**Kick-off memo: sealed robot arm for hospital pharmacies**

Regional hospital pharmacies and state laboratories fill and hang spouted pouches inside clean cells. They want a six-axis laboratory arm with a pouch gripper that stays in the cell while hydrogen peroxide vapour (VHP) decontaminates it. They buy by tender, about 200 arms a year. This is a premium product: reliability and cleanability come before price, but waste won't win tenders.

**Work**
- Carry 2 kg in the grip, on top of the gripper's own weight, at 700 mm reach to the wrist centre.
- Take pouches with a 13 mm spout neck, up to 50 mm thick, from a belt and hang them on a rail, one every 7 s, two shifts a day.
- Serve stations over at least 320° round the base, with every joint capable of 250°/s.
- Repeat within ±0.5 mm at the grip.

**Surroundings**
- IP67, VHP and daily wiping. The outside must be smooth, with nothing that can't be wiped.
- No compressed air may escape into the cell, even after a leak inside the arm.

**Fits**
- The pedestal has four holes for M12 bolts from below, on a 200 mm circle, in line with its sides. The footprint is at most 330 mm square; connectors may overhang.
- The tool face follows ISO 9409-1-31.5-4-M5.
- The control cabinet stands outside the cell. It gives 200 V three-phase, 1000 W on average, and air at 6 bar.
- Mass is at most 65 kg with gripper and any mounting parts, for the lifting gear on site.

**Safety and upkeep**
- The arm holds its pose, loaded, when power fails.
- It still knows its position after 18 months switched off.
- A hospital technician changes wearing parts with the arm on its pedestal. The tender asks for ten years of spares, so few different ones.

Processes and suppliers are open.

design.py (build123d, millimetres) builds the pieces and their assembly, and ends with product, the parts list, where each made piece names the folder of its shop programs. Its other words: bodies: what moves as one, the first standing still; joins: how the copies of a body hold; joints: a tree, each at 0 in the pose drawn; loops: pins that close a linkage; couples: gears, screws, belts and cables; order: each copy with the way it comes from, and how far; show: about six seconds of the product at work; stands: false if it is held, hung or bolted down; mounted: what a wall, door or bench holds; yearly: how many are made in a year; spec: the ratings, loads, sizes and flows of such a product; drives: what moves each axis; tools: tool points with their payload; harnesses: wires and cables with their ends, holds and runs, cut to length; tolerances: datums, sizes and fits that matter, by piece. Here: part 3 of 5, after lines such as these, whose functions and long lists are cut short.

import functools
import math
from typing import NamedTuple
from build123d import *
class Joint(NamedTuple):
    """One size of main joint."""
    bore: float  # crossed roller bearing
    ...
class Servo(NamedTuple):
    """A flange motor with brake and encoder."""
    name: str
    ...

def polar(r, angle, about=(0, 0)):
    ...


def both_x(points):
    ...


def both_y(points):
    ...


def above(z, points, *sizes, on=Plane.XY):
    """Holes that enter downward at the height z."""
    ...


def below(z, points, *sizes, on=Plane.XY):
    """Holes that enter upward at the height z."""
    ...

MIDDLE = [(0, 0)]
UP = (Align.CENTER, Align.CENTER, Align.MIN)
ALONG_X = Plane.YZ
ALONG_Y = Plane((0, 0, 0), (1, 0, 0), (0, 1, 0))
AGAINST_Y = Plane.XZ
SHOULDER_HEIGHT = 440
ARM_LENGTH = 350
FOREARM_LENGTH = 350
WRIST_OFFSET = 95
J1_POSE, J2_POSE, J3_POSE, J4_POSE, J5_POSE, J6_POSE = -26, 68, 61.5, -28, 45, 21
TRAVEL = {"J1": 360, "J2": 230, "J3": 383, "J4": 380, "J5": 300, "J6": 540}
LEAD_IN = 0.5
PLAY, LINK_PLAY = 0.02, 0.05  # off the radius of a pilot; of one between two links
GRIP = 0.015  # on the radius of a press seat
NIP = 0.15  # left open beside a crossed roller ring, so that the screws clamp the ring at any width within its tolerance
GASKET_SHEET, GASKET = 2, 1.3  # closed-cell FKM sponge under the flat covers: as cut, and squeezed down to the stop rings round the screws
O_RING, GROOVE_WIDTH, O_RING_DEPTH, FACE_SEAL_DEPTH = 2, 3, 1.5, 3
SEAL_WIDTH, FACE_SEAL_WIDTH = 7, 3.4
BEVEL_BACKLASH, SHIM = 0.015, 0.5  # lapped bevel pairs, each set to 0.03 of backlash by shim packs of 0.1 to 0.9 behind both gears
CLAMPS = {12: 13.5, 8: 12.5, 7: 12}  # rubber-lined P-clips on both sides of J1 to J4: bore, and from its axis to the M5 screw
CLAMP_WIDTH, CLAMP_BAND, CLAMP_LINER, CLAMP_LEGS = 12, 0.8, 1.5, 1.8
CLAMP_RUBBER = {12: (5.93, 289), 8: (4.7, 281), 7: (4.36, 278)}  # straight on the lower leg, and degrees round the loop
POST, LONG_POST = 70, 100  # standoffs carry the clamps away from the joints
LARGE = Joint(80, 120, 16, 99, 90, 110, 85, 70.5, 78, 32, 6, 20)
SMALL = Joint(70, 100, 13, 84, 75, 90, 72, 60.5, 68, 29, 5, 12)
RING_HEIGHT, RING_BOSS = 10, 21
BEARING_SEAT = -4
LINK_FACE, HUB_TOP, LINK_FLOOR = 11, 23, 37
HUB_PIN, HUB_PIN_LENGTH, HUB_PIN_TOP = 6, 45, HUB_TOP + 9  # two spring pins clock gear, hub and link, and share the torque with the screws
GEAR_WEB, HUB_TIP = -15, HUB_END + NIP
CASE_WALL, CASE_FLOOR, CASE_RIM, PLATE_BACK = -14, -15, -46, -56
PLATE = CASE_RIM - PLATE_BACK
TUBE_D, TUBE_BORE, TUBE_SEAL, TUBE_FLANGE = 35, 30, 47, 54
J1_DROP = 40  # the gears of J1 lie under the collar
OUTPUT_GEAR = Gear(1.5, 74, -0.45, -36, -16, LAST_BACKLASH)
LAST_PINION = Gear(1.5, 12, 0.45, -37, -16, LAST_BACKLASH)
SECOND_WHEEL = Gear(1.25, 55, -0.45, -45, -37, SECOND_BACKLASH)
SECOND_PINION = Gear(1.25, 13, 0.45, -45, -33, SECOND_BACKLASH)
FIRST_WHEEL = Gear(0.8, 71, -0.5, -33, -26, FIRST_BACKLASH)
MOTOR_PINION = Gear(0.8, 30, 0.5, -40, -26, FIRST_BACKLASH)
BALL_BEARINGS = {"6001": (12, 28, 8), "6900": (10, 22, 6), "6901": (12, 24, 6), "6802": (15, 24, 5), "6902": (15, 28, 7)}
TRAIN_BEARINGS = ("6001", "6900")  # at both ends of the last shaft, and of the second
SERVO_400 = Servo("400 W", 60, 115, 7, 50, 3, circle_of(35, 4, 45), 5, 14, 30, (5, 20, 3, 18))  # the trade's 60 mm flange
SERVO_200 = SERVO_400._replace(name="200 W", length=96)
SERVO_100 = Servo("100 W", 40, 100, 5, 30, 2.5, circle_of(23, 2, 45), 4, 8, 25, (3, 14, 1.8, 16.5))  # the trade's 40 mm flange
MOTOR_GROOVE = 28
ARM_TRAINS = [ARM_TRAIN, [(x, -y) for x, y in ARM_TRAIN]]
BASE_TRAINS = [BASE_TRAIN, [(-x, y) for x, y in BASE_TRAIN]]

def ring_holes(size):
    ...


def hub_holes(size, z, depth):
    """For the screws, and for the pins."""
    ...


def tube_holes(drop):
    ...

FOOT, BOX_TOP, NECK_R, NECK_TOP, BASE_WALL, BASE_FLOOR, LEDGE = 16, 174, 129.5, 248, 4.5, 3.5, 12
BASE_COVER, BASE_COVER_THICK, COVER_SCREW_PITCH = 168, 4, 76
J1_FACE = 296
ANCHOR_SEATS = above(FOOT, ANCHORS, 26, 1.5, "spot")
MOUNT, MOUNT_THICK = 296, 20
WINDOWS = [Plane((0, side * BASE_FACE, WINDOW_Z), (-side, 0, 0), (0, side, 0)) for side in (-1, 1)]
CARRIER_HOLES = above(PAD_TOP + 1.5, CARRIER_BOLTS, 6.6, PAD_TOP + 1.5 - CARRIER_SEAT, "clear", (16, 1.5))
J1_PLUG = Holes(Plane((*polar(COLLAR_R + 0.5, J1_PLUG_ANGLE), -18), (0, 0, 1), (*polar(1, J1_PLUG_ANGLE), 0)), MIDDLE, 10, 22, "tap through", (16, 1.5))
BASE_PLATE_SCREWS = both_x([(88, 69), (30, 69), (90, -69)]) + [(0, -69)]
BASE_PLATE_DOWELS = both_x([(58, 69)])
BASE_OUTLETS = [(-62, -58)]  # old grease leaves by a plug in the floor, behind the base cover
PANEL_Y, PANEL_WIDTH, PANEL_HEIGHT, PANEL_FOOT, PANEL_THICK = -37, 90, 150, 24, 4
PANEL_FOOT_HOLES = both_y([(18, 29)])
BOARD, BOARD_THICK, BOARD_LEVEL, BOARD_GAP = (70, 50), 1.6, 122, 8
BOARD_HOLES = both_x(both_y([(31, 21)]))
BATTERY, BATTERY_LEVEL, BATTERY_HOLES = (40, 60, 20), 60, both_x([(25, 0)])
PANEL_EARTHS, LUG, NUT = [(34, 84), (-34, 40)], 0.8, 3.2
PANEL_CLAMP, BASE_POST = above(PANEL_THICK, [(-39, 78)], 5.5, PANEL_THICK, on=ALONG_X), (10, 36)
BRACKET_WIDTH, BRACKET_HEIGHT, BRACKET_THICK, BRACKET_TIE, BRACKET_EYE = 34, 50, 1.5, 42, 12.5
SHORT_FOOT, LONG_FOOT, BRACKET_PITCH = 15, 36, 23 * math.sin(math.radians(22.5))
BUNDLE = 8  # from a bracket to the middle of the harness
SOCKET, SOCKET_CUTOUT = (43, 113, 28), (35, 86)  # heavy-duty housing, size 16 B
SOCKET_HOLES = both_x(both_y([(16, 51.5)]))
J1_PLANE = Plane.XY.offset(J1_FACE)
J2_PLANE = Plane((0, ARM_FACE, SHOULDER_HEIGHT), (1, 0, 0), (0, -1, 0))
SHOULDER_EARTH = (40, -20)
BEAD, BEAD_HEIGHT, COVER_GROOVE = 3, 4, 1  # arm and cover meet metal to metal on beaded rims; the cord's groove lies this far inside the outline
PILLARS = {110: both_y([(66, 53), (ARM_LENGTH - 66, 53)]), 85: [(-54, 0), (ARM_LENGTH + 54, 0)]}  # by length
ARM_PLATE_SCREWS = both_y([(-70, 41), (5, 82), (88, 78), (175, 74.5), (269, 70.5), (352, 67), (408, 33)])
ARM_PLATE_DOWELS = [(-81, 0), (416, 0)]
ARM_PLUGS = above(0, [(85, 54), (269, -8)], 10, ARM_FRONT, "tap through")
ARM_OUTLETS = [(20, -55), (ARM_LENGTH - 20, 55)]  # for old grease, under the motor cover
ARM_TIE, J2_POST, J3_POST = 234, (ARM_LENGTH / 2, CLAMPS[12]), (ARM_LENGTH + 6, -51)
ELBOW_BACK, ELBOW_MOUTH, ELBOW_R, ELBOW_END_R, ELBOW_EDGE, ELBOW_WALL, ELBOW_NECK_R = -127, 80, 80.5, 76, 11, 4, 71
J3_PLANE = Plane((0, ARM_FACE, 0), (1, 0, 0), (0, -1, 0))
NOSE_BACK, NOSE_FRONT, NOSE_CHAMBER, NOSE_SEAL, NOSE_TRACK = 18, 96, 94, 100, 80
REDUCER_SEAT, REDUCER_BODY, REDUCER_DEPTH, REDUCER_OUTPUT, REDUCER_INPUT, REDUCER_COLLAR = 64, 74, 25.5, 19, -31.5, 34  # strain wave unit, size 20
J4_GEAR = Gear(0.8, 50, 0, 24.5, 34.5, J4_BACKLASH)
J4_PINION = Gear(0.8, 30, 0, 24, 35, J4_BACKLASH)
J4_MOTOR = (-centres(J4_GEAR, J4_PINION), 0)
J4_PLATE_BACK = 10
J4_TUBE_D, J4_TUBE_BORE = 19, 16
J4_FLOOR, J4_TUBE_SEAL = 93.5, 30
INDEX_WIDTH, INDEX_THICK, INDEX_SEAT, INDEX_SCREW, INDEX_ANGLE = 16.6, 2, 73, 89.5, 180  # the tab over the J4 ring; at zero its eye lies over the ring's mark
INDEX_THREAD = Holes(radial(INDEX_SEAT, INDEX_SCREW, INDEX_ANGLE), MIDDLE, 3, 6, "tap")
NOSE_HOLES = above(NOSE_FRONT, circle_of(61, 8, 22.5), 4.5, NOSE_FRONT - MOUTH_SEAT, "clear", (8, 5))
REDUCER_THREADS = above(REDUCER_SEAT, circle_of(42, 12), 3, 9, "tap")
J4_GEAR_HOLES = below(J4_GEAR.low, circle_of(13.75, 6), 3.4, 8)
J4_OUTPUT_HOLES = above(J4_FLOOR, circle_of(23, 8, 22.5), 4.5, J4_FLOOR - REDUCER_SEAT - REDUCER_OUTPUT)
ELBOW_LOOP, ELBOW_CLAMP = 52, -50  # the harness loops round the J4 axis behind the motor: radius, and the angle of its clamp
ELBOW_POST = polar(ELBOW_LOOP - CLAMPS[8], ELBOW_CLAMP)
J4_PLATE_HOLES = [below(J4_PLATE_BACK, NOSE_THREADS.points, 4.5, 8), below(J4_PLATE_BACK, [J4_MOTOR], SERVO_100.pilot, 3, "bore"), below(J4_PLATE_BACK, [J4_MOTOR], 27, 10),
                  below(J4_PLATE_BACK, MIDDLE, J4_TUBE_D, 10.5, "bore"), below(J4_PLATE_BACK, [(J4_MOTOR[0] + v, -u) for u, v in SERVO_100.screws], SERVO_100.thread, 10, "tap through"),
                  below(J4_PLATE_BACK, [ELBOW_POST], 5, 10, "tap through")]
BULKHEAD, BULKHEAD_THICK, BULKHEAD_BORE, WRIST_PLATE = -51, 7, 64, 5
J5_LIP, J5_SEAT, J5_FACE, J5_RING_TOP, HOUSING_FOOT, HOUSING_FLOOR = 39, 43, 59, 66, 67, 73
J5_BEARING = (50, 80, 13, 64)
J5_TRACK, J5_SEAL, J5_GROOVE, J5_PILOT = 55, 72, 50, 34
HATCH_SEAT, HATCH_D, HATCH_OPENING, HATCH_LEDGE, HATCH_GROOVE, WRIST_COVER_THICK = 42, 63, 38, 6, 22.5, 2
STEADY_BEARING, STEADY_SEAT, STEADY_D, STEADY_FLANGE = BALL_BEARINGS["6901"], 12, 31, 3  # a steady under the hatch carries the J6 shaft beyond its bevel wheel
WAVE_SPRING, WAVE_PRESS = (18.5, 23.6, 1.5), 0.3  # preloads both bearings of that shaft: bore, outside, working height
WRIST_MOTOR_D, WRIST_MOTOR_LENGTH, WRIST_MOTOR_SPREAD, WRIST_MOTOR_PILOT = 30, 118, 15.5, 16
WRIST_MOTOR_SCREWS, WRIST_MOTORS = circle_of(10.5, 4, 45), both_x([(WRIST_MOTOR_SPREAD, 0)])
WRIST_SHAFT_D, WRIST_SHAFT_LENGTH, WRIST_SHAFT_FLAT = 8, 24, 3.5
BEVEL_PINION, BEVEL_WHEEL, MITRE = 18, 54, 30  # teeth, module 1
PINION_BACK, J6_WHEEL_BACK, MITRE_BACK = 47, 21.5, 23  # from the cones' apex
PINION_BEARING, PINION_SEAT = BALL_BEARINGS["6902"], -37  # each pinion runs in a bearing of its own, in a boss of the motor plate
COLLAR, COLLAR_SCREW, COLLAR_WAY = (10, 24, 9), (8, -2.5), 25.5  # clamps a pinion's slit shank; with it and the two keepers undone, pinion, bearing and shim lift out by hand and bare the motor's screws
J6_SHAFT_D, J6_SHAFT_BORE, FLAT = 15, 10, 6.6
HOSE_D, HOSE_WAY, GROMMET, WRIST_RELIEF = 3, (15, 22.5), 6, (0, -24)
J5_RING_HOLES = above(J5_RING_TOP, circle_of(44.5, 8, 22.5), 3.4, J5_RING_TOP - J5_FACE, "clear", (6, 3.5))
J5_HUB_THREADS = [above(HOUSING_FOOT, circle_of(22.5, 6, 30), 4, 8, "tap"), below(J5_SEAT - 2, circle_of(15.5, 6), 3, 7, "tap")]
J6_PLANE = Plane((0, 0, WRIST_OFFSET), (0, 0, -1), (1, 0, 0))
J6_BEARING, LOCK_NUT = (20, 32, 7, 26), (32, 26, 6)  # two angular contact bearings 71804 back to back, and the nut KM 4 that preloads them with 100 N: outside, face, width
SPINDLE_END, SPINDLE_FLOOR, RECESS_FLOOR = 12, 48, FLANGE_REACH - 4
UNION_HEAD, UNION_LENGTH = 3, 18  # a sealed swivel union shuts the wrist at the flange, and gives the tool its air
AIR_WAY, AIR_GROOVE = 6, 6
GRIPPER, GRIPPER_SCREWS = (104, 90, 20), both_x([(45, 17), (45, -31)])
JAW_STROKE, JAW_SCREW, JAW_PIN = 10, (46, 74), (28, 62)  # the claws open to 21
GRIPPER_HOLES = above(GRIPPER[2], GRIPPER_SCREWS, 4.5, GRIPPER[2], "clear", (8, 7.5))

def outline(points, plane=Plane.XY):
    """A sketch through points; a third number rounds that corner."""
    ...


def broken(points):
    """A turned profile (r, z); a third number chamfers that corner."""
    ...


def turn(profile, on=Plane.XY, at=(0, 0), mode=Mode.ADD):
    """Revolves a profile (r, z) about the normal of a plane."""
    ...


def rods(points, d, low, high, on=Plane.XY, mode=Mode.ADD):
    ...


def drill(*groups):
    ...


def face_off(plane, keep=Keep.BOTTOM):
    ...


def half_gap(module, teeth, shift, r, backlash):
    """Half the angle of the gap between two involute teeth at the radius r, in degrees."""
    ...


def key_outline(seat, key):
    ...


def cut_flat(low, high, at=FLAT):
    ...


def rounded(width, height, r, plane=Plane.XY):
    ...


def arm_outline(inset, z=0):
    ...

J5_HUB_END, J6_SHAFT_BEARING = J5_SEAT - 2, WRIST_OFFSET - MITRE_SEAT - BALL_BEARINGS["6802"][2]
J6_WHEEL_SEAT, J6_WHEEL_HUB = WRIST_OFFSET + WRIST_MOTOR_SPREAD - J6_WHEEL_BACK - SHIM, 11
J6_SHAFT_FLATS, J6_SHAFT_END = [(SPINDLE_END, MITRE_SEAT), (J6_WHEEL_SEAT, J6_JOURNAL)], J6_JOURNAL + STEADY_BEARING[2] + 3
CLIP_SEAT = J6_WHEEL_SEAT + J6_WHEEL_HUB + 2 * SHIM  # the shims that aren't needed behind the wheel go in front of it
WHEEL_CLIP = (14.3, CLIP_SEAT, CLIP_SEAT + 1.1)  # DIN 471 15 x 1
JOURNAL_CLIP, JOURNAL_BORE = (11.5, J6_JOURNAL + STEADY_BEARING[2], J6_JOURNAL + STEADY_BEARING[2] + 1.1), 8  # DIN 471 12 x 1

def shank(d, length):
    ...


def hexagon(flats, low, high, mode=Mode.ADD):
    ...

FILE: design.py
def make_oil_plug():
    with BuildPart() as plug:
        shank(10, 8)
        rods(MIDDLE, 14, 0, 3)
        hexagon(10, 3, 9)
    return plug.part


def make_standoff(d, length, flats, stud):
    with BuildPart() as standoff:
        shank(d, stud)
        hexagon(flats, 0, length)
        rods(MIDDLE, d, length - min(3.5 * d, length - 1), length, mode=Mode.SUBTRACT)
    return standoff.part


def make_nut(d, flats, height):
    with BuildPart() as nut:
        hexagon(flats, 0, height)
        rods(MIDDLE, d, 0, height, mode=Mode.SUBTRACT)
    return nut.part


def make_lock_nut():
    (outside, face, width), bore = LOCK_NUT, J6_BEARING[0]
    with BuildPart() as nut:
        turn([(bore / 2, 0), (face / 2, 0), (outside / 2, 1.7), (outside / 2, width), (bore / 2, width)])
        with PolarLocations(outside / 2, 4):
            Box(4, 4, width, align=UP, mode=Mode.SUBTRACT)
    return nut.part


COLLAR_THREAD = below(0.5, [(COLLAR_SCREW[0], 0)], 3, 6, "tap through", on=ALONG_Y)


def make_clamp_collar():
    (bore, outside, width), (x, seat) = COLLAR, COLLAR_SCREW
    with BuildPart() as collar:
        turn(broken([(bore / 2, -width / 2), (outside / 2, -width / 2, 0.5), (outside / 2, width / 2, 0.5), (bore / 2, width / 2)]))
        Box(outside, 1, width, align=(Align.MIN, Align.CENTER, Align.CENTER), mode=Mode.SUBTRACT)
        drill(above(outside / 2, [(x, 0)], 3.4, outside / 2, "clear", (5.8, outside / 2 + seat), on=AGAINST_Y), COLLAR_THREAD._replace(depth=outside / 2))
    return collar.part


def make_clamp_band(d):
    """A P-clip's steel band, shut: the bundle runs along y, and the screw stands on +x."""
    r, bend, leg = d / 2 + CLAMP_LINER + CLAMP_BAND / 2, 1.5 + CLAMP_BAND / 2, CLAMP_LEGS - CLAMP_BAND / 2
    z, end = r + CLAMP_BAND / 2, CLAMPS[d] + CLAMP_WIDTH / 2
    fall = math.degrees(math.asin((z - leg - bend) / (r + bend)))
    knee = polar(r + bend, -fall, (0, z))
    with BuildPart() as band:
        with BuildLine(Plane.XZ) as path:
            Line((end, CLAMP_BAND / 2), (0, CLAMP_BAND / 2))
            CenterArc((0, z), r, -90, -270 - fall)
            CenterArc(knee, bend, 180 - fall, 90 + fall)
            Line((knee[0], leg), (end, leg))
        with BuildSketch(Plane((end, 0, CLAMP_BAND / 2), (0, 1, 0), (-1, 0, 0))):
            Rectangle(CLAMP_WIDTH, CLAMP_BAND)
        sweep(path=path.line)
        drill(above(CLAMP_LEGS, [(CLAMPS[d], 0)], 5.3, CLAMP_LEGS))
        fillet(band.edges().filter_by(Axis.Z).group_by(Axis.X)[-1], 0.4 * CLAMP_WIDTH)
    return band.part


def make_clamp_liner(d):
    run, arc = CLAMP_RUBBER[d]
    with BuildPart() as liner:
        with BuildSketch(Plane.YZ) as channel:  # it grips the band's edges
            with Locations((0, CLAMP_LINER / 2)):
                Rectangle(CLAMP_WIDTH + 2.4, CLAMP_LINER + 2 * CLAMP_BAND)
            with Locations((0, CLAMP_BAND / 2)):
                Rectangle(CLAMP_WIDTH + 0.1, CLAMP_BAND + 0.1, mode=Mode.SUBTRACT)
            with Locations((0, -0.5)):
                Rectangle(CLAMP_WIDTH - 4, 1.2, mode=Mode.SUBTRACT)
        extrude(amount=run)
        revolve(channel.sketch, Axis((0, 0, d / 2 + CLAMP_LINER + CLAMP_BAND), (0, 1, 0)), arc)
        face_off(Plane.XY, Keep.TOP)
    return liner.part


def make_wave_spring():
    bore, outside, height = WAVE_SPRING
    thick = 0.3
    wave = (height + WAVE_PRESS - thick) / 2
    rims = [Edge.make_spline([(*polar(d / 2, a), wave * (1 + math.cos(math.radians(3 * a)))) for a in range(0, 360, 10)], periodic=True) for d in (bore, outside)]
    with BuildPart() as spring:
        extrude(Face.make_surface_from_curves(*rims), thick, dir=(0, 0, 1))
    return spring.part


def make_washer(bore, outer, thick):
    with BuildPart() as washer:
        turn([(bore / 2, 0), (outer / 2, 0), (outer / 2, thick), (bore / 2, thick)])
    return washer.part


def make_dowel(d, length):
    with BuildPart() as pin:
        turn(broken([(0, 0), (d / 2, 0, d / 10), (d / 2, length, d / 10), (0, length)]))
    return pin.part


def make_spring_pin(length):
    """As it sits in its hole, with its slot in the line of the load."""
    r = HUB_PIN / 2
    with BuildPart() as pin:
        turn([(r - 1.2, 0), (r - 1.2, -length), (r - 0.6, -length), (r, 1.3 - length), (r, -1.3), (r - 0.6, 0)])
        with Locations((0, -r, -length)):
            Box(0.7, HUB_PIN, length, align=UP, mode=Mode.SUBTRACT)
    return pin.part


def make_diamond_pin():
    """Relieved along x where it stands in the plate, so that it only clocks the plate about the round dowel."""
    with BuildPart() as pin:
        turn(broken([(0, 0), (2.495, 0, 0.5), (2.495, PLATE - 1), (2.5 + GRIP, PLATE - 1), (2.5 + GRIP, 16, 0.5), (0, 16)]))
        with BuildSketch():
            Circle(5)
            add(outline([(2, 0), (0, 4), (-2, 0), (0, -4)]), mode=Mode.SUBTRACT)
        extrude(amount=PLATE - 1, mode=Mode.SUBTRACT)
    return pin.part


def make_hose_grommet():
    """A collar on one side of the plate, a barb on the other, and a lip that keeps the wrist's grease in while the hose turns in it."""
    r, top, lip = GROMMET / 2, WRIST_PLATE + 1.5, HOSE_D / 2
    with BuildPart() as grommet:
        turn([(lip + 0.8, -1.5), (r + 1.5, -1.5), (r + 1.5, 0), (r, 0), (r, WRIST_PLATE), (r + 0.8, WRIST_PLATE), (r - 0.2, top), (lip + 0.8, top), (lip, 3), (lip, 2)])
    return grommet.part


def make_hose_liner(d, flange):
    r = d / 2
    with BuildPart() as bush:
        turn(broken([(r - 1, -4.5), (r + GRIP, -4.5, 0.4), (r + GRIP, 0), (flange / 2, 0), (flange / 2, 1), (r - 1, 1, 0.5)]))
    return bush.part


def make_flange_union():
    with BuildPart() as union:
        shank(10, 9)
        rods(MIDDLE, 14, 0, UNION_HEAD)
        rods(MIDDLE, 8, -UNION_LENGTH, -9)
        hexagon(5, 0.5, UNION_HEAD, Mode.SUBTRACT)
        rods(MIDDLE, 2.5, -UNION_LENGTH, UNION_HEAD, mode=Mode.SUBTRACT)
    return union.part


def make_relief_valve():
    with BuildPart() as valve:
        shank(10, 5)
        hexagon(14, 0, 6)
        rods(MIDDLE, 11, 6, 15)
        rods(MIDDLE, 6, 8, 15, mode=Mode.SUBTRACT)
    return valve.part


def make_key(seat, key):
    with BuildPart() as part:
        extrude(key_outline(seat, (key[0] + GRIP, *key[1:])), key[0])  # h9 in a P9 seat
    return part.part


def make_circlip(seat, thick):
    with BuildPart() as clip:
        add(make_washer(seat[0], seat[0] + 4.4, thick))
        Box(20, 2, 4, align=(Align.MIN, Align.CENTER, Align.CENTER), mode=Mode.SUBTRACT)
    return clip.part


def make_ball_ring(number, outer):
    d, outside, width = BALL_BEARINGS[number]
    land = d + 0.32 * (outside - d)
    with BuildPart() as ring:
        if outer:
            turn(broken([(land / 2 + 0.3, 0), (outside / 2, 0, 0.3), (outside / 2, width, 0.3), (land / 2 + 0.3, width)]))
        else:
            turn(broken([(d / 2, 0, 0.3), (land / 2, 0), (land / 2, width), (d / 2, width, 0.3)]))
    return ring.part


def make_roller_ring(sizes, outer):
    """A ring of a crossed roller or angular contact bearing; the rollers or balls are one ridge on the inner ring."""
    d, outside, width, rollers = sizes[:4]
    p, c, h = rollers / 2, width / 2, width / 4
    with BuildPart() as ring:
        if outer:
            turn(broken([(p + 0.25, 0), (outside / 2, 0, 0.6), (outside / 2, width, 0.6), (p + 0.25, width), (p + 0.25, c + h), (p + 0.25 + h, c), (p + 0.25, c - h)]))
        else:
            turn(broken([(d / 2, 0, 0.6), (p - 0.25, 0), (p - 0.25, c - h), (p + 0.2, c - h), (p + 0.2 + h, c), (p + 0.2, c + h), (p - 0.25, c + h), (p - 0.25, width), (d / 2, width, 0.6)]))
    return ring.part


def make_shaft_seal(d, outer, width=SEAL_WIDTH):
    r, h = d / 2, (outer - d) / 2
    section = [(0.3, 0), (0.9, 0), (1, 0.1), (1, 0.9), (0.9, 1), (0.75, 1), (0.75, 0.3), (0.45, 0.3), (0.45, 0.9), (0.25, 0.9), (0, 0.72), (0.25, 0.35), (0, 0.2)]
    with BuildPart() as seal:
        turn([(r + a * h, b * width) for a, b in section])
    return seal.part


def make_face_seal(d):
    """Its foot is squeezed into its groove, and its lip crosses the gap of 1 mm and presses 0.4 on the next link."""
    a, b = (d - FACE_SEAL_WIDTH) / 2, (d + FACE_SEAL_WIDTH) / 2
    with BuildPart() as seal:
        turn([(a, -FACE_SEAL_DEPTH), (b, -FACE_SEAL_DEPTH), (b, -1.2), (a + 1.2, -1.2), (b - 0.2, 1), (b - 0.2, 1.4), (b - 1, 1.4), (a, -0.8)])
    return seal.part


def make_o_ring(bore):
    with BuildPart() as ring:
        Torus((bore + O_RING) / 2, O_RING / 2)
    return ring.part


def make_cover_seal():
    path = arm_outline(COVER_GROOVE).face().outer_wire()
    with BuildPart() as cord:
        with BuildSketch(Plane(path @ 0, z_dir=path % 0)):
            Circle(O_RING / 2)
        sweep(path=path)
    return cord.part


def servo_sockets(servo):
    """The mouths of a servo's power and encoder sockets, which look along -x."""
    return [(-0.37 * servo.square - 2, side * 6.2, 11 - servo.length) for side in (1, -1)]


def servo_holes(servo):
    return below(-servo.flange, servo.screws, servo.thread + 0.5, servo.flange)


def make_servo_case(servo):
    """Flange on z = 0, stator and brake below it, the encoder under a cap."""
    square, length, neck = servo.square, servo.length, servo.shaft / 2 + 1.55
    with BuildPart() as case:
        extrude(rounded(square, square, square / 12), 22 - length)
        rods([(1.06 * x, 1.06 * y) for x, y in servo.screws], 2 * servo.thread + 5, -length, -servo.flange, mode=Mode.SUBTRACT)
        extrude(rounded(0.74 * square, 0.74 * square, square / 8), -length)
        rods(MIDDLE, servo.pilot - 2 * PLAY, 0, servo.pilot_height)
        with Locations(*servo_sockets(servo)):
            Box(6, 11, 9, align=(Align.MIN, Align.CENTER, Align.CENTER))
        drill(servo_holes(servo))
        turn([(0, servo.pilot_height), (neck, servo.pilot_height), (neck, -11), (0.27 * square + 0.4, -11), (0.27 * square + 0.4, 43 - length), (4.05, 43 - length), (4.05, 37 - length), (0.33 * square + 0.5, 37 - length),
              (0.33 * square + 0.5, 33 - length), (4.05, 33 - length), (4.05, 14 - length), (0, 14 - length)], mode=Mode.SUBTRACT)
    return case.part


def make_servo_rotor(servo):
    """Shaft with its key, magnets and brake disc."""
    square, length, seat, low, high = servo.square, servo.length, servo.shaft / 2, servo.pilot_height, servo.shaft_length
    with BuildPart() as rotor:
        turn(broken([(0, high), (seat, high, 0.5), (seat, low), (seat + 1.5, low), (seat + 1.5, -12), (0.27 * square, -12), (0.27 * square, 44 - length), (4, 44 - length), (4, 36.9 - length),
                     (0.33 * square, 36.9 - length), (0.33 * square, 33.1 - length), (4, 33.1 - length), (4, 15 - length), (0, 15 - length)]))
        extrude(key_outline(servo.shaft, servo.key), servo.key[0])
    return rotor.part


def make_wrist_motor_case():
    """Planetary head, motor, brake and encoder in a row."""
    r = WRIST_MOTOR_D / 2
    with BuildPart() as case:
        turn([(5.05, 2), (WRIST_MOTOR_PILOT / 2 - PLAY, 2), (WRIST_MOTOR_PILOT / 2 - PLAY, 0), (r, 0), (r, -36), (r - 0.5, -36), (r - 0.5, -38), (r, -38), (r, -88), (r - 1, -88),
              (r - 1, -WRIST_MOTOR_LENGTH), (0, -WRIST_MOTOR_LENGTH), (0, -15), (5.05, -15)])
        drill(above(0, WRIST_MOTOR_SCREWS, 3, 6))
    return case.part


def make_wrist_motor_output():
    with BuildPart() as shaft:
        turn(broken([(0, -14), (5, -14), (5, 3), (WRIST_SHAFT_D / 2, 3), (WRIST_SHAFT_D / 2, WRIST_SHAFT_LENGTH, 0.4), (0, WRIST_SHAFT_LENGTH)]))
        cut_flat(WRIST_SHAFT_LENGTH - 14, WRIST_SHAFT_LENGTH, WRIST_SHAFT_FLAT)
    return shaft.part


def make_reducer_housing():
    r = REDUCER_BODY / 2
    with BuildPart() as case:
        turn(broken([(13.45, -REDUCER_DEPTH), (r, -REDUCER_DEPTH, 0.8), (r, 0), (45, 0), (45, 8), (r, 8), (r, REDUCER_OUTPUT - 1, 0.8), (31.45, REDUCER_OUTPUT - 1), (31.45, 2), (13.45, 2)]))
        drill(above(8, REDUCER_THREADS.points, 3.5, 8))
    return case.part


def make_reducer_output():
    with BuildPart() as disc:
        turn(broken([(13.45, 2.3), (31, 2.3, 0.5), (31, REDUCER_OUTPUT, 0.3), (15.5, REDUCER_OUTPUT), (15.5, REDUCER_OUTPUT - 1), (13.45, REDUCER_OUTPUT - 1)]))
        drill(above(REDUCER_OUTPUT, J4_OUTPUT_HOLES.points, 4, 6))
    return disc.part


def make_reducer_input():
    with BuildPart() as shaft:
        turn(broken([(10.5, REDUCER_INPUT), (REDUCER_COLLAR / 2, REDUCER_INPUT, 0.3), (REDUCER_COLLAR / 2, -REDUCER_DEPTH - 0.4), (13, -REDUCER_DEPTH - 0.4), (13, REDUCER_OUTPUT + 1, 0.5), (10.5, REDUCER_OUTPUT + 1, 0.5)]))
        drill(below(REDUCER_INPUT, J4_GEAR_HOLES.points, 3, 4.5))
    return shaft.part


def bevel_teeth(teeth, mate, width, body):
    """A straight bevel gear of module 1 with its apex at the origin and a gap on +x; body is its section behind and inside the teeth."""
    cone, reach = math.atan2(teeth, mate), math.hypot(teeth, mate) / 2
    along, across = Vector(math.sin(cone), 0, math.cos(cone)), Vector(math.cos(cone), 0, -math.sin(cone))
    small, virtual = 1 - width / reach, teeth / math.cos(cone)
    rim = [(along * reach + across * h) * f for h, f in ((-1.8, small), (1, small), (1, 1), (-1.8, 1))]
    turn([*[(p.X, p.Z) for p in rim], *body(rim[-1], rim[0])])
    flank = [polar(virtual / 2 + h, half_gap(1, virtual, 0, virtual / 2 + h, BEVEL_BACKLASH)) for h in (-1.25, -0.5, 0.3, 1.2)]
    gap = [along * reach + across * (u - virtual / 2) + Vector(0, v, 0) for u, v in flank + [(u, -v) for u, v in flank[::-1]]]
    cutter = Solid.make_loft([Wire.make_polygon([p * f for p in gap]) for f in (small - 0.02, 1.02)], ruled=True)
    with PolarLocations(0, teeth):
        add(cutter, mode=Mode.SUBTRACT)


def d_bore(d, flat):
    with BuildSketch() as bore:
        Circle(d / 2)
        split(bisect_by=Plane.YZ.offset(flat), keep=Keep.BOTTOM)
    extrude(bore.sketch, 60, mode=Mode.SUBTRACT)


def make_bevel_pinion():
    hub, neck, shoulder, step, bore = PINION_BEARING[0] / 2, COLLAR[0] / 2, -PINION_SEAT - PINION_BEARING[2], SHIM - PINION_SEAT, WRIST_SHAFT_D + 2 * PLAY
    with BuildPart() as gear:
        bevel_teeth(BEVEL_PINION, BEVEL_WHEEL, 8, lambda heel, toe: [(hub + 1.5, shoulder - 0.8), (hub + 1.5, shoulder), (hub, shoulder), (hub, step - LEAD_IN), (hub - LEAD_IN, step), (neck, step),
                                                                     (neck, PINION_BACK - 0.3), (neck - 0.3, PINION_BACK), (0, PINION_BACK), (0, toe.Z)])
        d_bore(bore, WRIST_SHAFT_FLAT + 0.01)
        rods(MIDDLE, bore, step, PINION_BACK, mode=Mode.SUBTRACT)
        with Locations((0, 0, step + 1)):
            Box(2 * hub, 1, PINION_BACK, align=UP, mode=Mode.SUBTRACT)
    return gear.part


J5_WHEEL_BACK = J5_SEAT - SHIM - WRIST_MOTOR_SPREAD
J5_WHEEL_HOLES = below(J5_WHEEL_BACK - 8, J5_HUB_THREADS[1].points, 3.4, 6)


def make_j5_bevel_wheel():
    back, seat = J5_WHEEL_BACK, J5_BEARING[0] / 2 + PLAY
    with BuildPart() as gear:
        bevel_teeth(BEVEL_WHEEL, BEVEL_PINION, 8, lambda heel, toe: [(heel.X, back - 6), (28, back - 4), (28, back), (seat, back), (seat, back - 2 - NIP), (12.5, back - 2 - NIP), (12.5, back - 8), (18.6, back - 8), (18.6, toe.Z)])
        drill(J5_WHEEL_HOLES)
    return gear.part


def make_j6_bevel_wheel():
    front = J6_WHEEL_BACK - J6_WHEEL_HUB
    with BuildPart() as gear:
        bevel_teeth(BEVEL_WHEEL, BEVEL_PINION, 8, lambda heel, toe: [(heel.X, 14), (12, 14), (12, J6_WHEEL_BACK), (0, J6_WHEEL_BACK), (0, front), (toe.X - 1, front)])
        d_bore(J6_SHAFT_D, FLAT)
        drill(above(J6_WHEEL_BACK, MIDDLE, J6_SHAFT_D, 0.6, "bore"))
    return gear.part


def make_mitre_gear():
    with BuildPart() as gear:
        bevel_teeth(MITRE, MITRE, 5.5, lambda heel, toe: [(12, heel.Z + 1), (12, MITRE_BACK), (0, MITRE_BACK), (0, toe.Z)])
        d_bore(J6_SHAFT_D + 2 * PLAY, FLAT + 0.01)
        drill(above(MITRE_BACK, MIDDLE, J6_SHAFT_D, 0.6, "bore"))
    return gear.part


def make_socket():
    """A bulkhead housing with its contact insert and its own flange gasket; the crimp side looks into the base."""
    with BuildPart() as socket:
        extrude(rounded(*SOCKET[:2], 4), 4)
        extrude(rounded(SOCKET[0], 93, 6), SOCKET[2])
        extrude(rounded(SOCKET[0] - 7, 86, 3, Plane.XY.offset(14)), SOCKET[2], mode=Mode.SUBTRACT)
        extrude(rounded(33, 83, 2), -10)
        drill(above(4, SOCKET_HOLES, 4.5, 4))
        for side in (1, -1):  # pegs of the locking levers
            rods(both_x([(22, 18)]), 6, side * 23 - 2, side * 23 + 2, ALONG_X)
    return socket.part


def make_air_inlet():
    with BuildPart() as union:
        hexagon(14, 0, 4)
        turn([(0, -16), (4.4, -16), (4.4, -6), (5, -6), (5, 14), (0, 14)])
        rods(MIDDLE, 2.5, -16, 14, mode=Mode.SUBTRACT)
    return union.part


def make_battery():
    with BuildPart() as pack:
        extrude(rounded(*BATTERY[:2], 4), BATTERY[2])
        extrude(rounded(BATTERY[0] + 20, 14, 4), 3)
        drill(above(3, BATTERY_HOLES, 3.4, 3))
    return pack.part


def make_gripper_body():
    with BuildPart() as body:
        extrude(rounded(*GRIPPER[:2], 3, Plane((0, 6, 0))), GRIPPER[2])
        extrude(outline([(41, 4), (47, 4), (47, 7), (52, 7), (52, 13), (47, 13), (47, 16), (41, 16)], Plane.YZ), GRIPPER[0], both=True, mode=Mode.SUBTRACT)  # the jaws' T-slot
        drill(GRIPPER_HOLES, below(0, MIDDLE, AIR_WAY, 8))
    return body.part


def make_gripper_jaw(side):
    with BuildPart() as jaw:
        section = [(41.05, 4.05), (46.95, 4.05), (46.95, 7.05), (51.5, 7.05), (51.5, 0), (80, 0), (80, 12.95), (46.95, 12.95), (46.95, 15.95), (41.05, 15.95)]
        extrude(outline(section, Plane.YZ.offset(side * 35)), 17, both=True)
        drill(below(0, [(side * JAW_SCREW[0], JAW_SCREW[1])], 4, 10), below(0, [(side * JAW_PIN[0], JAW_PIN[1])], 5, 8))
    return jaw.part


# ================================================================ frames
BASE = Pos(0, 0, MOUNT_THICK)
SHOULDER = BASE * Rot(0, 0, J1_POSE)

UPPER_ARM = SHOULDER * Pos(0, 0, SHOULDER_HEIGHT) * Rot(0, J2_POSE - 90, 0)
ELBOW = UPPER_ARM * Pos(ARM_LENGTH, 0, 0) * Rot(0, J3_POSE, 0)
NOSE = ELBOW * ALONG_X.location
FOREARM = NOSE * Rot(0, 0, J4_POSE)
WRIST = ELBOW * Rot(J4_POSE, 0, 0) * Pos(FOREARM_LENGTH, 0, 0)
WRIST_AXIS, J5_AXIS = WRIST * ALONG_X.location, WRIST * AGAINST_Y.location
HOUSING = J5_AXIS * Rot(0, 0, J5_POSE)
J6_AXIS = HOUSING * J6_PLANE.location
TOOL = J6_AXIS * Rot(0, 0, J6_POSE)
PANEL = BASE * Plane((0, PANEL_Y, J1_FACE + PLATE_BACK - J1_DROP), (0, -1, 0), (0, 0, -1)).location
CONNECTORS = BASE * WINDOWS[1].offset(GASKET + BASE_COVER_THICK).location
OVER = Rot(180, 0, 0)


class Gearbox(NamedTuple):
    """A main joint: the body that holds its gears, the link on its hub, and that link's angle."""
    name: str
    size: Joint
    frame: Location
    case: str
    link: str
    angle: float
    trains: list
    servo: Servo
    hub_screw: str
    drop: float = 0


J1 = Gearbox("J1", LARGE, BASE * J1_PLANE.location, "base", "shoulder", J1_POSE, BASE_TRAINS, SERVO_400, "M6x90", J1_DROP)
J2 = Gearbox("J2", LARGE, UPPER_ARM * J3_PLANE.location, "upper arm", "shoulder", J2_POSE - 90, ARM_TRAINS, SERVO_400, "M6x50")
J3 = Gearbox("J3", SMALL, J2.frame * Pos(ARM_LENGTH, 0, 0) * Rot(0, 0, 180), "upper arm", "elbow", 180 - J3_POSE, ARM_TRAINS, SERVO_200, "M5x50")

# ================================================================ assembly
# Every screw goes in with thread lock, which also seals the threads that run through a wall; no join names it
# Gear plates, motor plates, the small motors' flanges, hub faces and tube flanges get liquid sealant, and each gear case its food-grade grease; neither is drawn
# After the leak test silicone sealant fills the outer screw sockets and the motor cover's bolt wells flush; it isn't drawn either
# The grease of J1, J2 and J3 is changed through an inlet and an outlet plug each; J4 and the wrist are greased for life, and so is the room behind each face seal's lip
PLACES, BODIES, JOINS, JOINTS, COUPLES, LOOPS, DRIVES, ORDER, HOLDS, PLUGS, WIRED = {}, {}, [], [], [], [], [], [], {}, {}, {}
RATINGS = {"J1": (145, 280, 300), "J2": (145, 280, 320), "J3": (73, 140, 320), "J4": (18, 54, 300), "J5": (6.9, 13, 300), "J6": (3.7, 6, 720)}  # N m rated and peak, degrees a second
# J1, J2 and J3 run in torque tandem, which takes up their backlash: on top of its half of the load, servo A is biased forward and servo B backward,
# so that their trains bear on opposite flanks of the output gear. The servo that is biased the way the joint is driven leads: its train never leaves
# its flanks, and its encoder, mastered on them, gives the joint's angle. The bias has faded out at the rated torque, where both servos push alike.
TANDEM_BIAS = 0.25  # of each servo's rated torque
TANDEM_FADE = 0.5  # of the joint's rated torque: from here on the bias fades


def spot(frame, x=0, y=0, z=0):
    return [round(v, 4) for v in (frame * Pos(x, y, z)).position]


def way(frame, x=0, y=0, z=0):
    return [round(v, 7) for v in (frame * Pos(x, y, z)).position - frame.position]


def put(name, body, place):
    PLACES.setdefault(name, []).append(place)
    BODIES.setdefault(body, []).append(f"{name}-{len(PLACES[name])}")
    return BODIES[body][-1]


def bring(steps, copies, side, travel):
    steps.append({"put": copies, "from": side, "travel": travel} if side else {"put": copies})
    return copies


def fit(steps, name, body, place, side=None, travel=80, **joins):
    copy, = bring(steps, [put(name, body, place)], side, travel)
    JOINS.extend([copy, mate, kind] for kind, mate in joins.items())
    return copy


def fit_group(steps, name, built, side, travel=120):
    steps.append({"group": name, "steps": built})
    bring(steps, ["@" + name], side, travel)


def fasten(steps, name, body, frame, holes, lift=0, travel=60):
    """A screw in each hole, with its head on the holes' plane, in their counterbore, or lifted by what it clamps."""
    seat = frame * holes.plane.location * Pos(0, 0, lift - (holes.sink[1] if holes.sink else 0))
    return bring(steps, [put(name, body, seat * Pos(*point)) for point in holes.points], way(seat, z=1), travel)


def fasten_round(steps, name, body, frame, holes, lift=0, travel=28):
    """Screws round a neck, which come in from the side."""
    seat = frame * holes.plane.location * Pos(0, 0, lift - (holes.sink[1] if holes.sink else 0))
    for x, y in holes.points:
        steps.append({"put": [put(name, body, seat * Pos(x, y))], "path": [way(seat, z=travel), way(seat, 1.5 * x, 1.5 * y)]})


def fit_bearing(steps, name, outside, inside, place, side, shaft=None, seat=None):
    rings = bring(steps, [put(name + " outer ring", outside, place), put(name + " inner ring", inside, place)], side, 80)
    JOINS.extend([ring, mate, "press"] for ring, mate in zip(rings, (seat, shaft)) if mate)
    return rings


def fit_cover(steps, gasket, cover, screw, body, frame, threads, thick, built=None):
    """A gasket with its stop rings, and the cover, which may have been built up aside."""
    seat = frame * threads.plane.location
    fit(steps, gasket, body, seat * Pos(0, 0, (GASKET - GASKET_SHEET) / 2), way(seat, z=1))
    fasten(steps, f"Stop ring {threads.d}", body, frame, threads)
    if built:
        fit_group(steps, cover, built, way(seat, z=1))
    else:
        fit(steps, cover, body, seat * Pos(0, 0, GASKET), way(seat, z=1))
    fasten(steps, screw, body, frame, threads, GASKET + thick)


def fit_link(steps, name, body, place, side, ring, *faces):
    """A link, with the wear rings that were bonded into it on the bench."""
    built = []
    link = fit(built, name, body, place)
    for face in faces:
        fit(built, ring, body, face, way(face, z=-1), glue=link)
    fit_group(steps, name.lower() + " link", built, side, 80)


def fit_clamp(steps, hold, body, seat, d, post=0, sheet=0):
    """A P-clip on a standoff, or on a sheet with a nut behind it; the harness runs along the seat's y, on its -x side."""
    up = way(seat, z=1)
    if post:
        fit(steps, f"Clamp standoff {post}", body, seat, up, post + 40)
        seat *= Pos(0, 0, post)
    _, liner = bring(steps, [put(f"Cable clamp {d} {part}", body, seat * Pos(-CLAMPS[d], 0)) for part in ("band", "liner")], up, 25)
    screw = fit(steps, "Screw M5x12", body, seat * Pos(0, 0, CLAMP_LEGS), up, 25)
    HOLDS[hold] = {"by": liner, "at": spot(seat, -CLAMPS[d], 0, d / 2 + CLAMP_LINER + CLAMP_BAND), "along": way(seat, y=1)}
    return fit(steps, "Nut M5", body, seat * Pos(0, 0, -sheet) * OVER, way(seat, z=-1), 15) if sheet else screw


def fit_bracket(steps, body, place, name="Cable bracket", foot=SHORT_FOOT, screw="Screw M4x8"):
    """Gives the bracket, and the seat for a clamp on its leg."""
    bracket = fit(steps, name, body, place, way(place, z=1))
    fasten(steps, screw, body, place, above(BRACKET_THICK, both_y([(foot, BRACKET_PITCH)]), 4.5, BRACKET_THICK))
    return bracket, place * Plane((0, BRACKET_EYE, BRACKET_TIE), (0, 1, 0), (-1, 0, 0)).location


def hinge(name, on, moves, frame, pose=None):
    JOINTS.append({"name": name, "type": "hinge", "on": on, "moves": moves, "at": spot(frame), "axis": way(frame, z=1)})
    if pose is not None:
        JOINTS[-1]["range"] = [side * TRAVEL[name] / 2 - pose for side in (-1, 1)]
    if name in ("J5", "J6"):
        JOINTS[-1]["after"] = {other: 0 for other in TRAVEL if other != name}


def geared(name, on, frame, drive, ratio, *between, **words):
    """A shaft that is a body of its own and follows another."""
    hinge(name, on, name, frame)
    COUPLES.append({"follows": name, "drive": drive, "ratio": ratio, "between": list(between), **words})


def driven(joint, *motor, **words):
    rated, peak, speed = RATINGS[joint]
    DRIVES.append({"joint": joint, "by": list(motor), "rated": rated, "peak": peak, "speed": speed, "brake": True, **words})


def tandem(joint, forward, backward):
    """Two servos biased against each other, in N m at the joint."""
    rated = RATINGS[joint][0]
    return {"forward": forward, "backward": backward, "bias": round(TANDEM_BIAS * rated / 2), "bias_fades": [TANDEM_FADE * rated, rated], "angle_from": "the leading servo's encoder"}


def in_mesh(gear, at, angle, mate, mate_at):
    """The angle at which a spur gear's mate stands."""
    toward = math.degrees(math.atan2(mate_at[1] - at[1], mate_at[0] - at[0]))
    return toward + 180 + (180 + (toward - angle) * gear.teeth) / mate.teeth


def bevel_mesh(teeth, angle, mate):
    return (180 - angle * teeth) / mate


def train_frames(box, k):
    """Last shaft, second shaft and motor shaft of a train, with their teeth in mesh."""
    frames, at, angle = [], (0, 0), box.angle
    for axis, wheel, pinion in zip(box.trains[k], (OUTPUT_GEAR, SECOND_WHEEL, FIRST_WHEEL), (LAST_PINION, SECOND_PINION, MOTOR_PINION)):
        at, angle = axis, in_mesh(wheel, at, angle, pinion, axis)
        frames.append(box.frame * Pos(*at, -box.drop) * Rot(0, 0, angle))
    return frames


def mount_bearings(steps, box, case):
    frame, front, size, kind = box.frame, way(box.frame, z=1), box.size, "Joint" if box.size is LARGE else "J3"
    for k, letter in enumerate("AB"):
        for stage, shaft, number in zip(("last", "second"), train_frames(box, k), TRAIN_BEARINGS):
            fit_bearing(steps, "Bearing " + number, box.case, f"{box.name}{letter} {stage} shaft", shaft * Pos(0, 0, CASE_FLOOR), way(frame, z=-1), seat=case)
    fit_bearing(steps, f"Roller bearing {size.bore}", box.case, box.link, frame * Pos(0, 0, BEARING_SEAT), front)
    built, turned = [], frame * Rot(0, 0, box.angle)
    hub = fit(built, kind + " hub", box.link, turned)
    for at in hub_holes(size, HUB_TOP, 0)[1].points:
        fit(built, f"Spring pin {HUB_PIN}x{HUB_PIN_LENGTH + box.drop}", box.link, turned * Pos(*at, HUB_PIN_TOP), front, 120, press=hub)
    fit(built, f"Shaft seal {TUBE_D}", box.link, frame * Pos(0, 0, HUB_TIP + SEAL_WIDTH) * OVER, way(frame, z=-1), 120, press=hub)
    fit_group(steps, box.name + " pinned hub", built, front)
    fit(steps, f"O-ring {2 * size.groove - O_RING}", box.case, frame * Pos(0, 0, O_RING_DEPTH / 2), front)
    ring = fit(steps, kind + " ring", box.case, frame, front)
    fasten(steps, "Screw M5x12", box.case, frame, ring_holes(size))
    fit(steps, f"Shaft seal {size.track}", box.case, frame * Pos(0, 0, RING_BOSS) * OVER, front, press=ring)
    fit(steps, f"Face seal {2 * size.groove}", box.case, frame * Pos(0, 0, RING_HEIGHT), front, press=ring)  # a face seal is squeezed between the walls of its groove, not stretched on a seat


def mount_gears(steps, box):
    back, hub = way(box.frame, z=-1), box.frame * Rot(0, 0, box.angle)
    if box.drop:
        fit(steps, "J1 spacer", box.link, hub, back, 120)
    hub *= Pos(0, 0, -box.drop)
    output = fit(steps, "Output gear" if box.size is LARGE else "J3 output gear", box.link, hub, back)
    fasten(steps, "Screw " + box.hub_screw, box.link, hub, hub_holes(box.size, GEAR_WEB, 0)[0], travel=140)
    first_wheels = []
    for k, letter in enumerate("AB"):
        frames, parts, pair = train_frames(box, k), {}, []
        apart = list((frames[1].position - frames[0].position).normalized())
        # Each shaft takes its wheel and its rear bearing on the bench, with its other end on the press's anvil
        for stage, frame, wheel, key, number in zip(("last", "second"), frames, ("Second wheel", "First wheel"), ("Key 5x8", "Key 4x12"), TRAIN_BEARINGS):
            body, built, front = f"{box.name}{letter} {stage} shaft", [], way(frame, z=1)
            shaft = fit(built, stage.title() + " pinion shaft", body, frame)
            fit(built, key, body, frame, way(frame, x=1), press=shaft)
            parts[stage] = body, shaft, fit(built, wheel, body, frame, front if stage == "second" else back, press=shaft)
            fit_bearing(built, "Bearing " + number, box.case, body, frame * Pos(0, 0, CASE_RIM) * OVER, back, shaft)  # the ring's bore runs up to 0.008 small, a light press; it is drawn nominal
            fit_group(pair, body, built, apart if pair else None, 60)
        (last, last_pinion, second_wheel), (second, second_pinion, first_wheel) = parts["last"], parts["second"]
        fit_group(steps, f"{box.name}{letter} train", pair, back)  # the second wheel runs between the other shaft's wheel and bearing, so both slide into their front bearings together, in mesh
        geared(last, box.case, frames[0] * Pos(0, 0, CASE_FLOOR), box.name, -OUTPUT_GEAR.teeth / LAST_PINION.teeth, last_pinion, output)
        geared(second, box.case, frames[1] * Pos(0, 0, CASE_FLOOR), last, -SECOND_WHEEL.teeth / SECOND_PINION.teeth, second_pinion, second_wheel)
        first_wheels.append(first_wheel)
    return first_wheels


def mount_servo(steps, name, servo, body, flange, shaft, pinion, pinion_place):
    """A motor with its pinion; gives both its parts and the pinion."""
    built, rotor = [], name + " rotor"
    case, spindle = bring(built, [put(f"Servo {servo.name} case", body, flange), put(f"Servo {servo.name} rotor", rotor, shaft)], None, 0)
    pinion = fit(built, pinion, rotor, pinion_place, way(flange, z=1), glue=spindle)  # the key carries the torque; no press force goes through the motor
    fit_group(steps, name + " motor", built, way(flange, z=-1))
    fasten(steps, "Screw M5x16" if servo.thread == 5 else "Screw M4x12", body, flange, servo_holes(servo), travel=120)
    PLUGS[name] = [{"on": case, "by": plug, "at": spot(flange, *mouth), "out": way(flange, x=-1), "row": way(flange, y=1), "keyed": "numbered sleeve and length"}
                   for plug, mouth in zip(("Micro-Fit 2x3", "JST GH 6"), servo_sockets(servo))]
    return case, spindle, pinion


def mount_motors(steps, box, first_wheels):
    fit(steps, "J1 cable tube" if box.drop else "Cable tube", box.case, box.frame, way(box.frame, z=-1), 200)
    fasten(steps, "Screw M3x10", box.case, box.frame, tube_holes(box.drop))
    servos = []
    for k, letter in enumerate("AB"):
        name, at, shaft = box.name + letter, box.trains[k][2], train_frames(box, k)[2]
        flange = box.frame * Pos(*at, PLATE_BACK - box.drop) * Rot(0, 0, 180 * (at[0] < 0 or box is J2))
        fit(steps, f"O-ring {2 * MOTOR_GROOVE - O_RING}", box.case, flange * Pos(0, 0, O_RING_DEPTH / 2), way(flange, z=-1))
        case, rotor, pinion = mount_servo(steps, name, box.servo, box.case, flange, shaft * Pos(0, 0, PLATE_BACK), "Motor pinion", shaft)
        geared(name + " rotor", box.case, flange, name + " second shaft", -FIRST_WHEEL.teeth / MOTOR_PINION.teeth, pinion, first_wheels[k])
        servos.append([case, rotor])
    driven(box.name, case, rotor, tandem=tandem(box.name, *servos))  # the rating is that of both servos


def pin_gear_case(steps, box, name, dowels):
    """The bare casting lies on the press's table for the two pins that locate its gear plate."""
    case = fit(steps, name, box.case, box.frame)
    for pin, at in zip(("Dowel 5x16", "Diamond pin"), dowels):
        fit(steps, pin, box.case, box.frame * Pos(*at, PLATE_BACK - box.drop + 1), way(box.frame, z=-1), press=case)
    return case


def close_gear_case(steps, box, plate, screws, outlets):
    back, face = way(box.frame, z=-1), PLATE_BACK - box.drop
    fit(steps, plate, box.case, box.frame, back)
    fasten(steps, "Screw M5x20", box.case, box.frame, below(face, screws, 5.5, PLATE))
    fasten(steps, "Oil plug", box.case, box.frame, below(face, outlets, 10, PLATE))


def build_waist():
    steps, up = [], [0, 0, 1]
    carrier = pin_gear_case(steps, J1, "J1 carrier", BASE_PLATE_DOWELS)
    mount_bearings(steps, J1, carrier)
    fit_link(steps, "Shoulder", "shoulder", SHOULDER, up, "Wear ring", *[SHOULDER * plane.offset(LINK_FACE).location for plane in (J1_PLANE, J2_PLANE)])
    wheels = mount_gears(steps, J1)
    close_gear_case(steps, J1, "J1 gear plate", BASE_PLATE_SCREWS, BASE_OUTLETS)
    mount_motors(steps, J1, wheels)
    fasten(steps, "Oil plug", "base", J1.frame, J1_PLUG)
    fit(steps, "Base panel", "base", PANEL, way(PANEL, z=1), 120)
    fasten(steps, "Screw M4x12", "base", PANEL, above(PANEL_THICK, PANEL_FOOT_HOLES, 4.5, PANEL_THICK), travel=190)
    board, battery = (PANEL * ALONG_X.location * Pos(0, level, PANEL_THICK) for level in (BOARD_LEVEL, BATTERY_LEVEL))
    fit_clamp(steps, "base", "base", J1.frame * Pos(*BASE_POST, PLATE_BACK - J1_DROP) * Rot(0, 180, 0), 12, POST)
    fit_clamp(steps, "J1", "base", PANEL * PANEL_CLAMP.plane.location * Pos(*PANEL_CLAMP.points[0]), 12, sheet=PANEL_THICK)
    fasten(steps, "Earth screw", "base", PANEL, below(0, PANEL_EARTHS, 4, PANEL_THICK, on=ALONG_X), LUG, 20)
    fasten(steps, "Board standoff", "base", board, above(0, BOARD_HOLES, 3, 0))
    fit(steps, "Backup board", "base", board * Pos(0, 0, BOARD_GAP), way(board, z=1))
    fasten(steps, "Screw M3x6", "base", board, above(BOARD_GAP + BOARD_THICK, BOARD_HOLES, 3, 0))
    fit(steps, "Battery", "base", battery, way(battery, z=1))
    fasten(steps, "Screw M3x8", "base", battery, above(3, BATTERY_HOLES, 3.4, 3))
    _, seat = fit_bracket(steps, "shoulder", SHOULDER * Pos(0, BUNDLE, J1_FACE + LINK_FLOOR) * Rot(0, 0, 90), "Shoulder cable bracket", LONG_FOOT)
    fit_clamp(steps, "shoulder", "shoulder", seat, 12, sheet=BRACKET_THICK)
    fasten(steps, "Earth screw", "shoulder", SHOULDER, above(J1_FACE + LINK_FLOOR, [SHOULDER_EARTH], 4, 0), LUG)
    return steps


def build_base():
    up = [0, 0, 1]
    fit(ORDER, "Mounting plate", "base", BASE)
    fit(ORDER, "Base", "base", BASE, up)
    fasten(ORDER, "Anchor washer", "base", BASE, ANCHOR_SEATS, -ANCHOR_SEATS.depth)
    fasten(ORDER, "Anchor bolt", "base", BASE, ANCHOR_SEATS, 2.5 - ANCHOR_SEATS.depth)
    fit(ORDER, "O-ring 247", "base", BASE * Pos(0, 0, NECK_TOP - O_RING_DEPTH / 2), up)
    fit_group(ORDER, "waist", build_waist(), up, 240)
    fasten_round(ORDER, "Flange bolt M6x25", "base", J1.frame, CARRIER_HOLES)


def build_arm():
    arm, frame = [], J2.frame
    casting = pin_gear_case(arm, J2, "Upper arm", ARM_PLATE_DOWELS)
    for box in (J2, J3):
        mount_bearings(arm, box, casting)
    fasten(arm, "Oil plug", "upper arm", frame, ARM_PLUGS)
    fit_group(ORDER, "arm", arm, way(frame, z=-1))
    j2_wheels = mount_gears(ORDER, J2)
    fit_link(ORDER, "Elbow", "elbow", ELBOW, way(frame, z=1), "J3 wear ring", ELBOW * J3_PLANE.offset(LINK_FACE).location)
    j3_wheels = mount_gears(ORDER, J3)
    close_gear_case(ORDER, J2, "Arm gear plate", ARM_PLATE_SCREWS, ARM_OUTLETS)
    place = frame * Plane((ARM_TIE, BUNDLE, PLATE_BACK), (0, -1, 0), (0, 0, -1)).location
    HOLDS["arm"] = {"tie": fit_bracket(ORDER, "upper arm", place)[0], "at": spot(place, BRACKET_THICK + 5.8, 0, BRACKET_TIE), "along": way(frame, x=1)}
    mount_motors(ORDER, J2, j2_wheels)
    mount_motors(ORDER, J3, j3_wheels)
    for hold, at, angle, d in (("J2", J2_POST, 90, 12), ("J3", J3_POST, -90, 8)):
        fit_clamp(ORDER, hold, "upper arm", frame * Pos(*at, PLATE_BACK) * Rot(0, 0, angle) * OVER, d, POST)
    for length, points in PILLARS.items():
        WIRED["Arm"] = fasten(ORDER, f"Cover pillar {length}", "upper arm", frame, below(PLATE_BACK, points, 6, PLATE), travel=120)[-1]


def build_j4():
    steps, plate, front, back, seat = [], [], way(NOSE, z=1), way(NOSE, z=-1), Pos(0, 0, REDUCER_SEAT)
    nose = fit(steps, "Elbow nose", "elbow", NOSE)
    _, output, wave = bring(steps, [put("J4 reducer housing", "elbow", NOSE * seat), put("J4 reducer output", "forearm", FOREARM * seat), put("J4 reducer input", "J4 input", NOSE * seat)], front, 80)
    fasten(steps, "Screw M3x16", "elbow", NOSE, REDUCER_THREADS, 8)
    fit(steps, f"Shaft seal {NOSE_TRACK}", "elbow", NOSE * Pos(0, 0, NOSE_FRONT) * OVER, front, press=nose)
    gear = fit(steps, "J4 gear", "J4 input", NOSE, back)
    fasten(steps, "Screw M3x12", "J4 input", NOSE, J4_GEAR_HOLES)
    fit(plate, "J4 cable tube", "elbow", NOSE, back, 120, glue=fit(plate, "J4 motor plate", "elbow", NOSE))
    fit_group(steps, "J4 plate", plate, back)
    fasten(steps, "Screw M4x16", "elbow", NOSE, J4_PLATE_HOLES[0])
    shaft, flange = NOSE * Pos(*J4_MOTOR) * Rot(0, 0, in_mesh(J4_GEAR, (0, 0), 0, J4_PINION, J4_MOTOR)), NOSE * Pos(*J4_MOTOR, J4_PLATE_BACK) * Rot(0, 0, 90)
    case, rotor, pinion = mount_servo(steps, "J4", SERVO_100, "elbow", flange, shaft * Pos(0, 0, J4_PLATE_BACK), "J4 pinion", shaft)
    geared("J4 input", "elbow", NOSE * seat, "J4", -50, wave, output, unit=True)
    geared("J4 rotor", "elbow", flange, "J4 input", -J4_GEAR.teeth / J4_PINION.teeth, pinion, gear)
    driven("J4", case, rotor)
    fit(ORDER, f"O-ring {2 * SMALL.groove - O_RING}", "elbow", NOSE * Pos(0, 0, ELBOW_MOUTH - O_RING_DEPTH / 2), front)
    fit_group(ORDER, "J4 drive", steps, front, 200)
    fasten(ORDER, "Screw M4x20", "elbow", NOSE, NOSE_HOLES)
    fit(ORDER, f"Face seal {2 * SMALL.groove}", "elbow", NOSE * Pos(0, 0, NOSE_FRONT), front, press=nose)
    flange = fit(ORDER, "J4 flange", "forearm", FOREARM, front)
    fasten(ORDER, "Screw M4x16", "forearm", FOREARM, J4_OUTPUT_HOLES._replace(points=J4_OUTPUT_HOLES.points[1:-1]))
    fit(ORDER, f"Shaft seal {J4_TUBE_D}", "forearm", FOREARM * Pos(0, 0, J4_FLOOR) * OVER, front, press=flange)
    index = NOSE * INDEX_THREAD.plane.location
    fit(ORDER, "J4 index", "elbow", index, way(index, z=1))
    fasten(ORDER, "Button screw M3x6", "elbow", NOSE, INDEX_THREAD, INDEX_THICK)
    fit_clamp(ORDER, "elbow", "elbow", NOSE * Pos(*ELBOW_POST, J4_PLATE_BACK) * Rot(0, 0, ELBOW_CLAMP + 180) * OVER, 8, LONG_POST)
    _, seat = fit_bracket(ORDER, "forearm", FOREARM * Pos(J4_OUTPUT_HOLES.points[0][0] - SHORT_FOOT, 0, J4_FLOOR), screw="Screw M4x16")
    WIRED["Elbow"] = fit_clamp(ORDER, "forearm", "forearm", seat, 7, sheet=BRACKET_THICK)


def build_j5(wrist):
    """The hub with both bevel wheels and the J6 shaft, then ring, steady and housing."""
    steps, out, inward = [], way(J5_AXIS, z=1), way(J5_AXIS, z=-1)
    angle = bevel_mesh(MITRE, J6_POSE, MITRE)
    shaft = HOUSING * Pos(0, 0, WRIST_OFFSET) * OVER * Rot(0, 0, angle)
    fit(steps, "J5 hub", "wrist", HOUSING)
    fit_bearing(steps, f"Roller bearing {J5_BEARING[0]}", "forearm", "wrist", J5_AXIS * Pos(0, 0, J5_SEAT), inward)
    fit(steps, "Shim 50", "wrist", HOUSING * Pos(0, 0, J5_SEAT - SHIM), inward)
    fit(steps, "J5 bevel wheel", "wrist", HOUSING * Pos(0, 0, WRIST_MOTOR_SPREAD), inward)
    fasten(steps, "Screw M3x12", "wrist", HOUSING * Pos(0, 0, WRIST_MOTOR_SPREAD), J5_WHEEL_HOLES)
    _, inner = fit_bearing(steps, "Bearing 6802", "wrist", "J6 shaft", HOUSING * Pos(0, 0, J6_SHAFT_BEARING), out)
    spindle = fit(steps, "J6 shaft", "J6 shaft", shaft, inward, press=inner)  # a light press, as on the gear shafts
    fit(steps, "Shim 15", "J6 shaft", shaft * Pos(0, 0, J6_WHEEL_SEAT), inward)
    fit(steps, "J6 bevel wheel", "J6 wheel", shaft * Pos(0, 0, WRIST_OFFSET + WRIST_MOTOR_SPREAD) * OVER, inward)
    fit(steps, "Shim 15", "J6 shaft", shaft * Pos(0, 0, CLIP_SEAT - SHIM), inward)
    fit(steps, "Circlip 15", "J6 shaft", shaft * Pos(0, 0, WHEEL_CLIP[1]), inward)
    hinge("J6 wheel", "forearm", "J6 wheel", J5_AXIS)
    LOOPS.append({"between": ["J6 wheel", "J6 shaft"], "at": spot(shaft, FLAT, 0, WRIST_OFFSET), "axis": out})
    fit(steps, "Shim 15", "J6 shaft", shaft * Pos(0, 0, MITRE_BACK), out)
    mitre = fit(steps, "Mitre gear", "J6 shaft", shaft, out, glue=spindle)
    fit(steps, "Hose liner", "J6 shaft", shaft * Pos(0, 0, SPINDLE_END) * OVER, out, press=spindle)
    fit(steps, "Journal liner", "J6 shaft", shaft * Pos(0, 0, J6_SHAFT_END), inward, press=spindle)
    geared("J6 shaft", "wrist", HOUSING * Pos(0, 0, J5_FACE), "J6", 1, mitre, "Mitre gear-2")
    fit_group(wrist, "J5 hub", steps, out)
    fit(wrist, f"O-ring {2 * J5_GROOVE - O_RING}", "forearm", J5_AXIS * Pos(0, 0, J5_FACE + O_RING_DEPTH / 2), out)
    ring = fit(wrist, "J5 ring", "forearm", J5_AXIS, out)
    fasten(wrist, "Screw M3x10", "forearm", J5_AXIS, J5_RING_HOLES)
    fit(wrist, f"Shaft seal {J5_TRACK}", "forearm", J5_AXIS * Pos(0, 0, J5_RING_TOP) * OVER, out, press=ring)
    fit(wrist, f"Face seal {2 * J5_GROOVE}", "forearm", J5_AXIS * Pos(0, 0, J5_RING_TOP), out, press=ring)
    hatch = WRIST * ALONG_Y.location
    fit(wrist, f"O-ring {2 * HATCH_GROOVE - O_RING:g}", "forearm", hatch * Pos(0, 0, HATCH_SEAT - O_RING_DEPTH / 2), inward)
    fit(wrist, "J6 steady", "forearm", hatch, inward)
    fit(wrist, "Wave spring", "forearm", hatch * Pos(0, 0, STEADY_SEAT - WAVE_SPRING[2] - WAVE_PRESS / 2), inward)
    fit_bearing(wrist, "Bearing 6901", "forearm", "J6 shaft", hatch * Pos(0, 0, STEADY_SEAT), inward, spindle)
    fit(wrist, "Circlip 12", "J6 shaft", shaft * Pos(0, 0, JOURNAL_CLIP[1]), inward)
    fit_link(wrist, "Wrist housing", "wrist", HOUSING, out, "J5 wear ring", HOUSING * Pos(0, 0, HOUSING_FOOT))
    fasten(wrist, "Screw M4x12", "wrist", HOUSING, J5_HUB_THREADS[0], HOUSING_FLOOR - HOUSING_FOOT, 80)
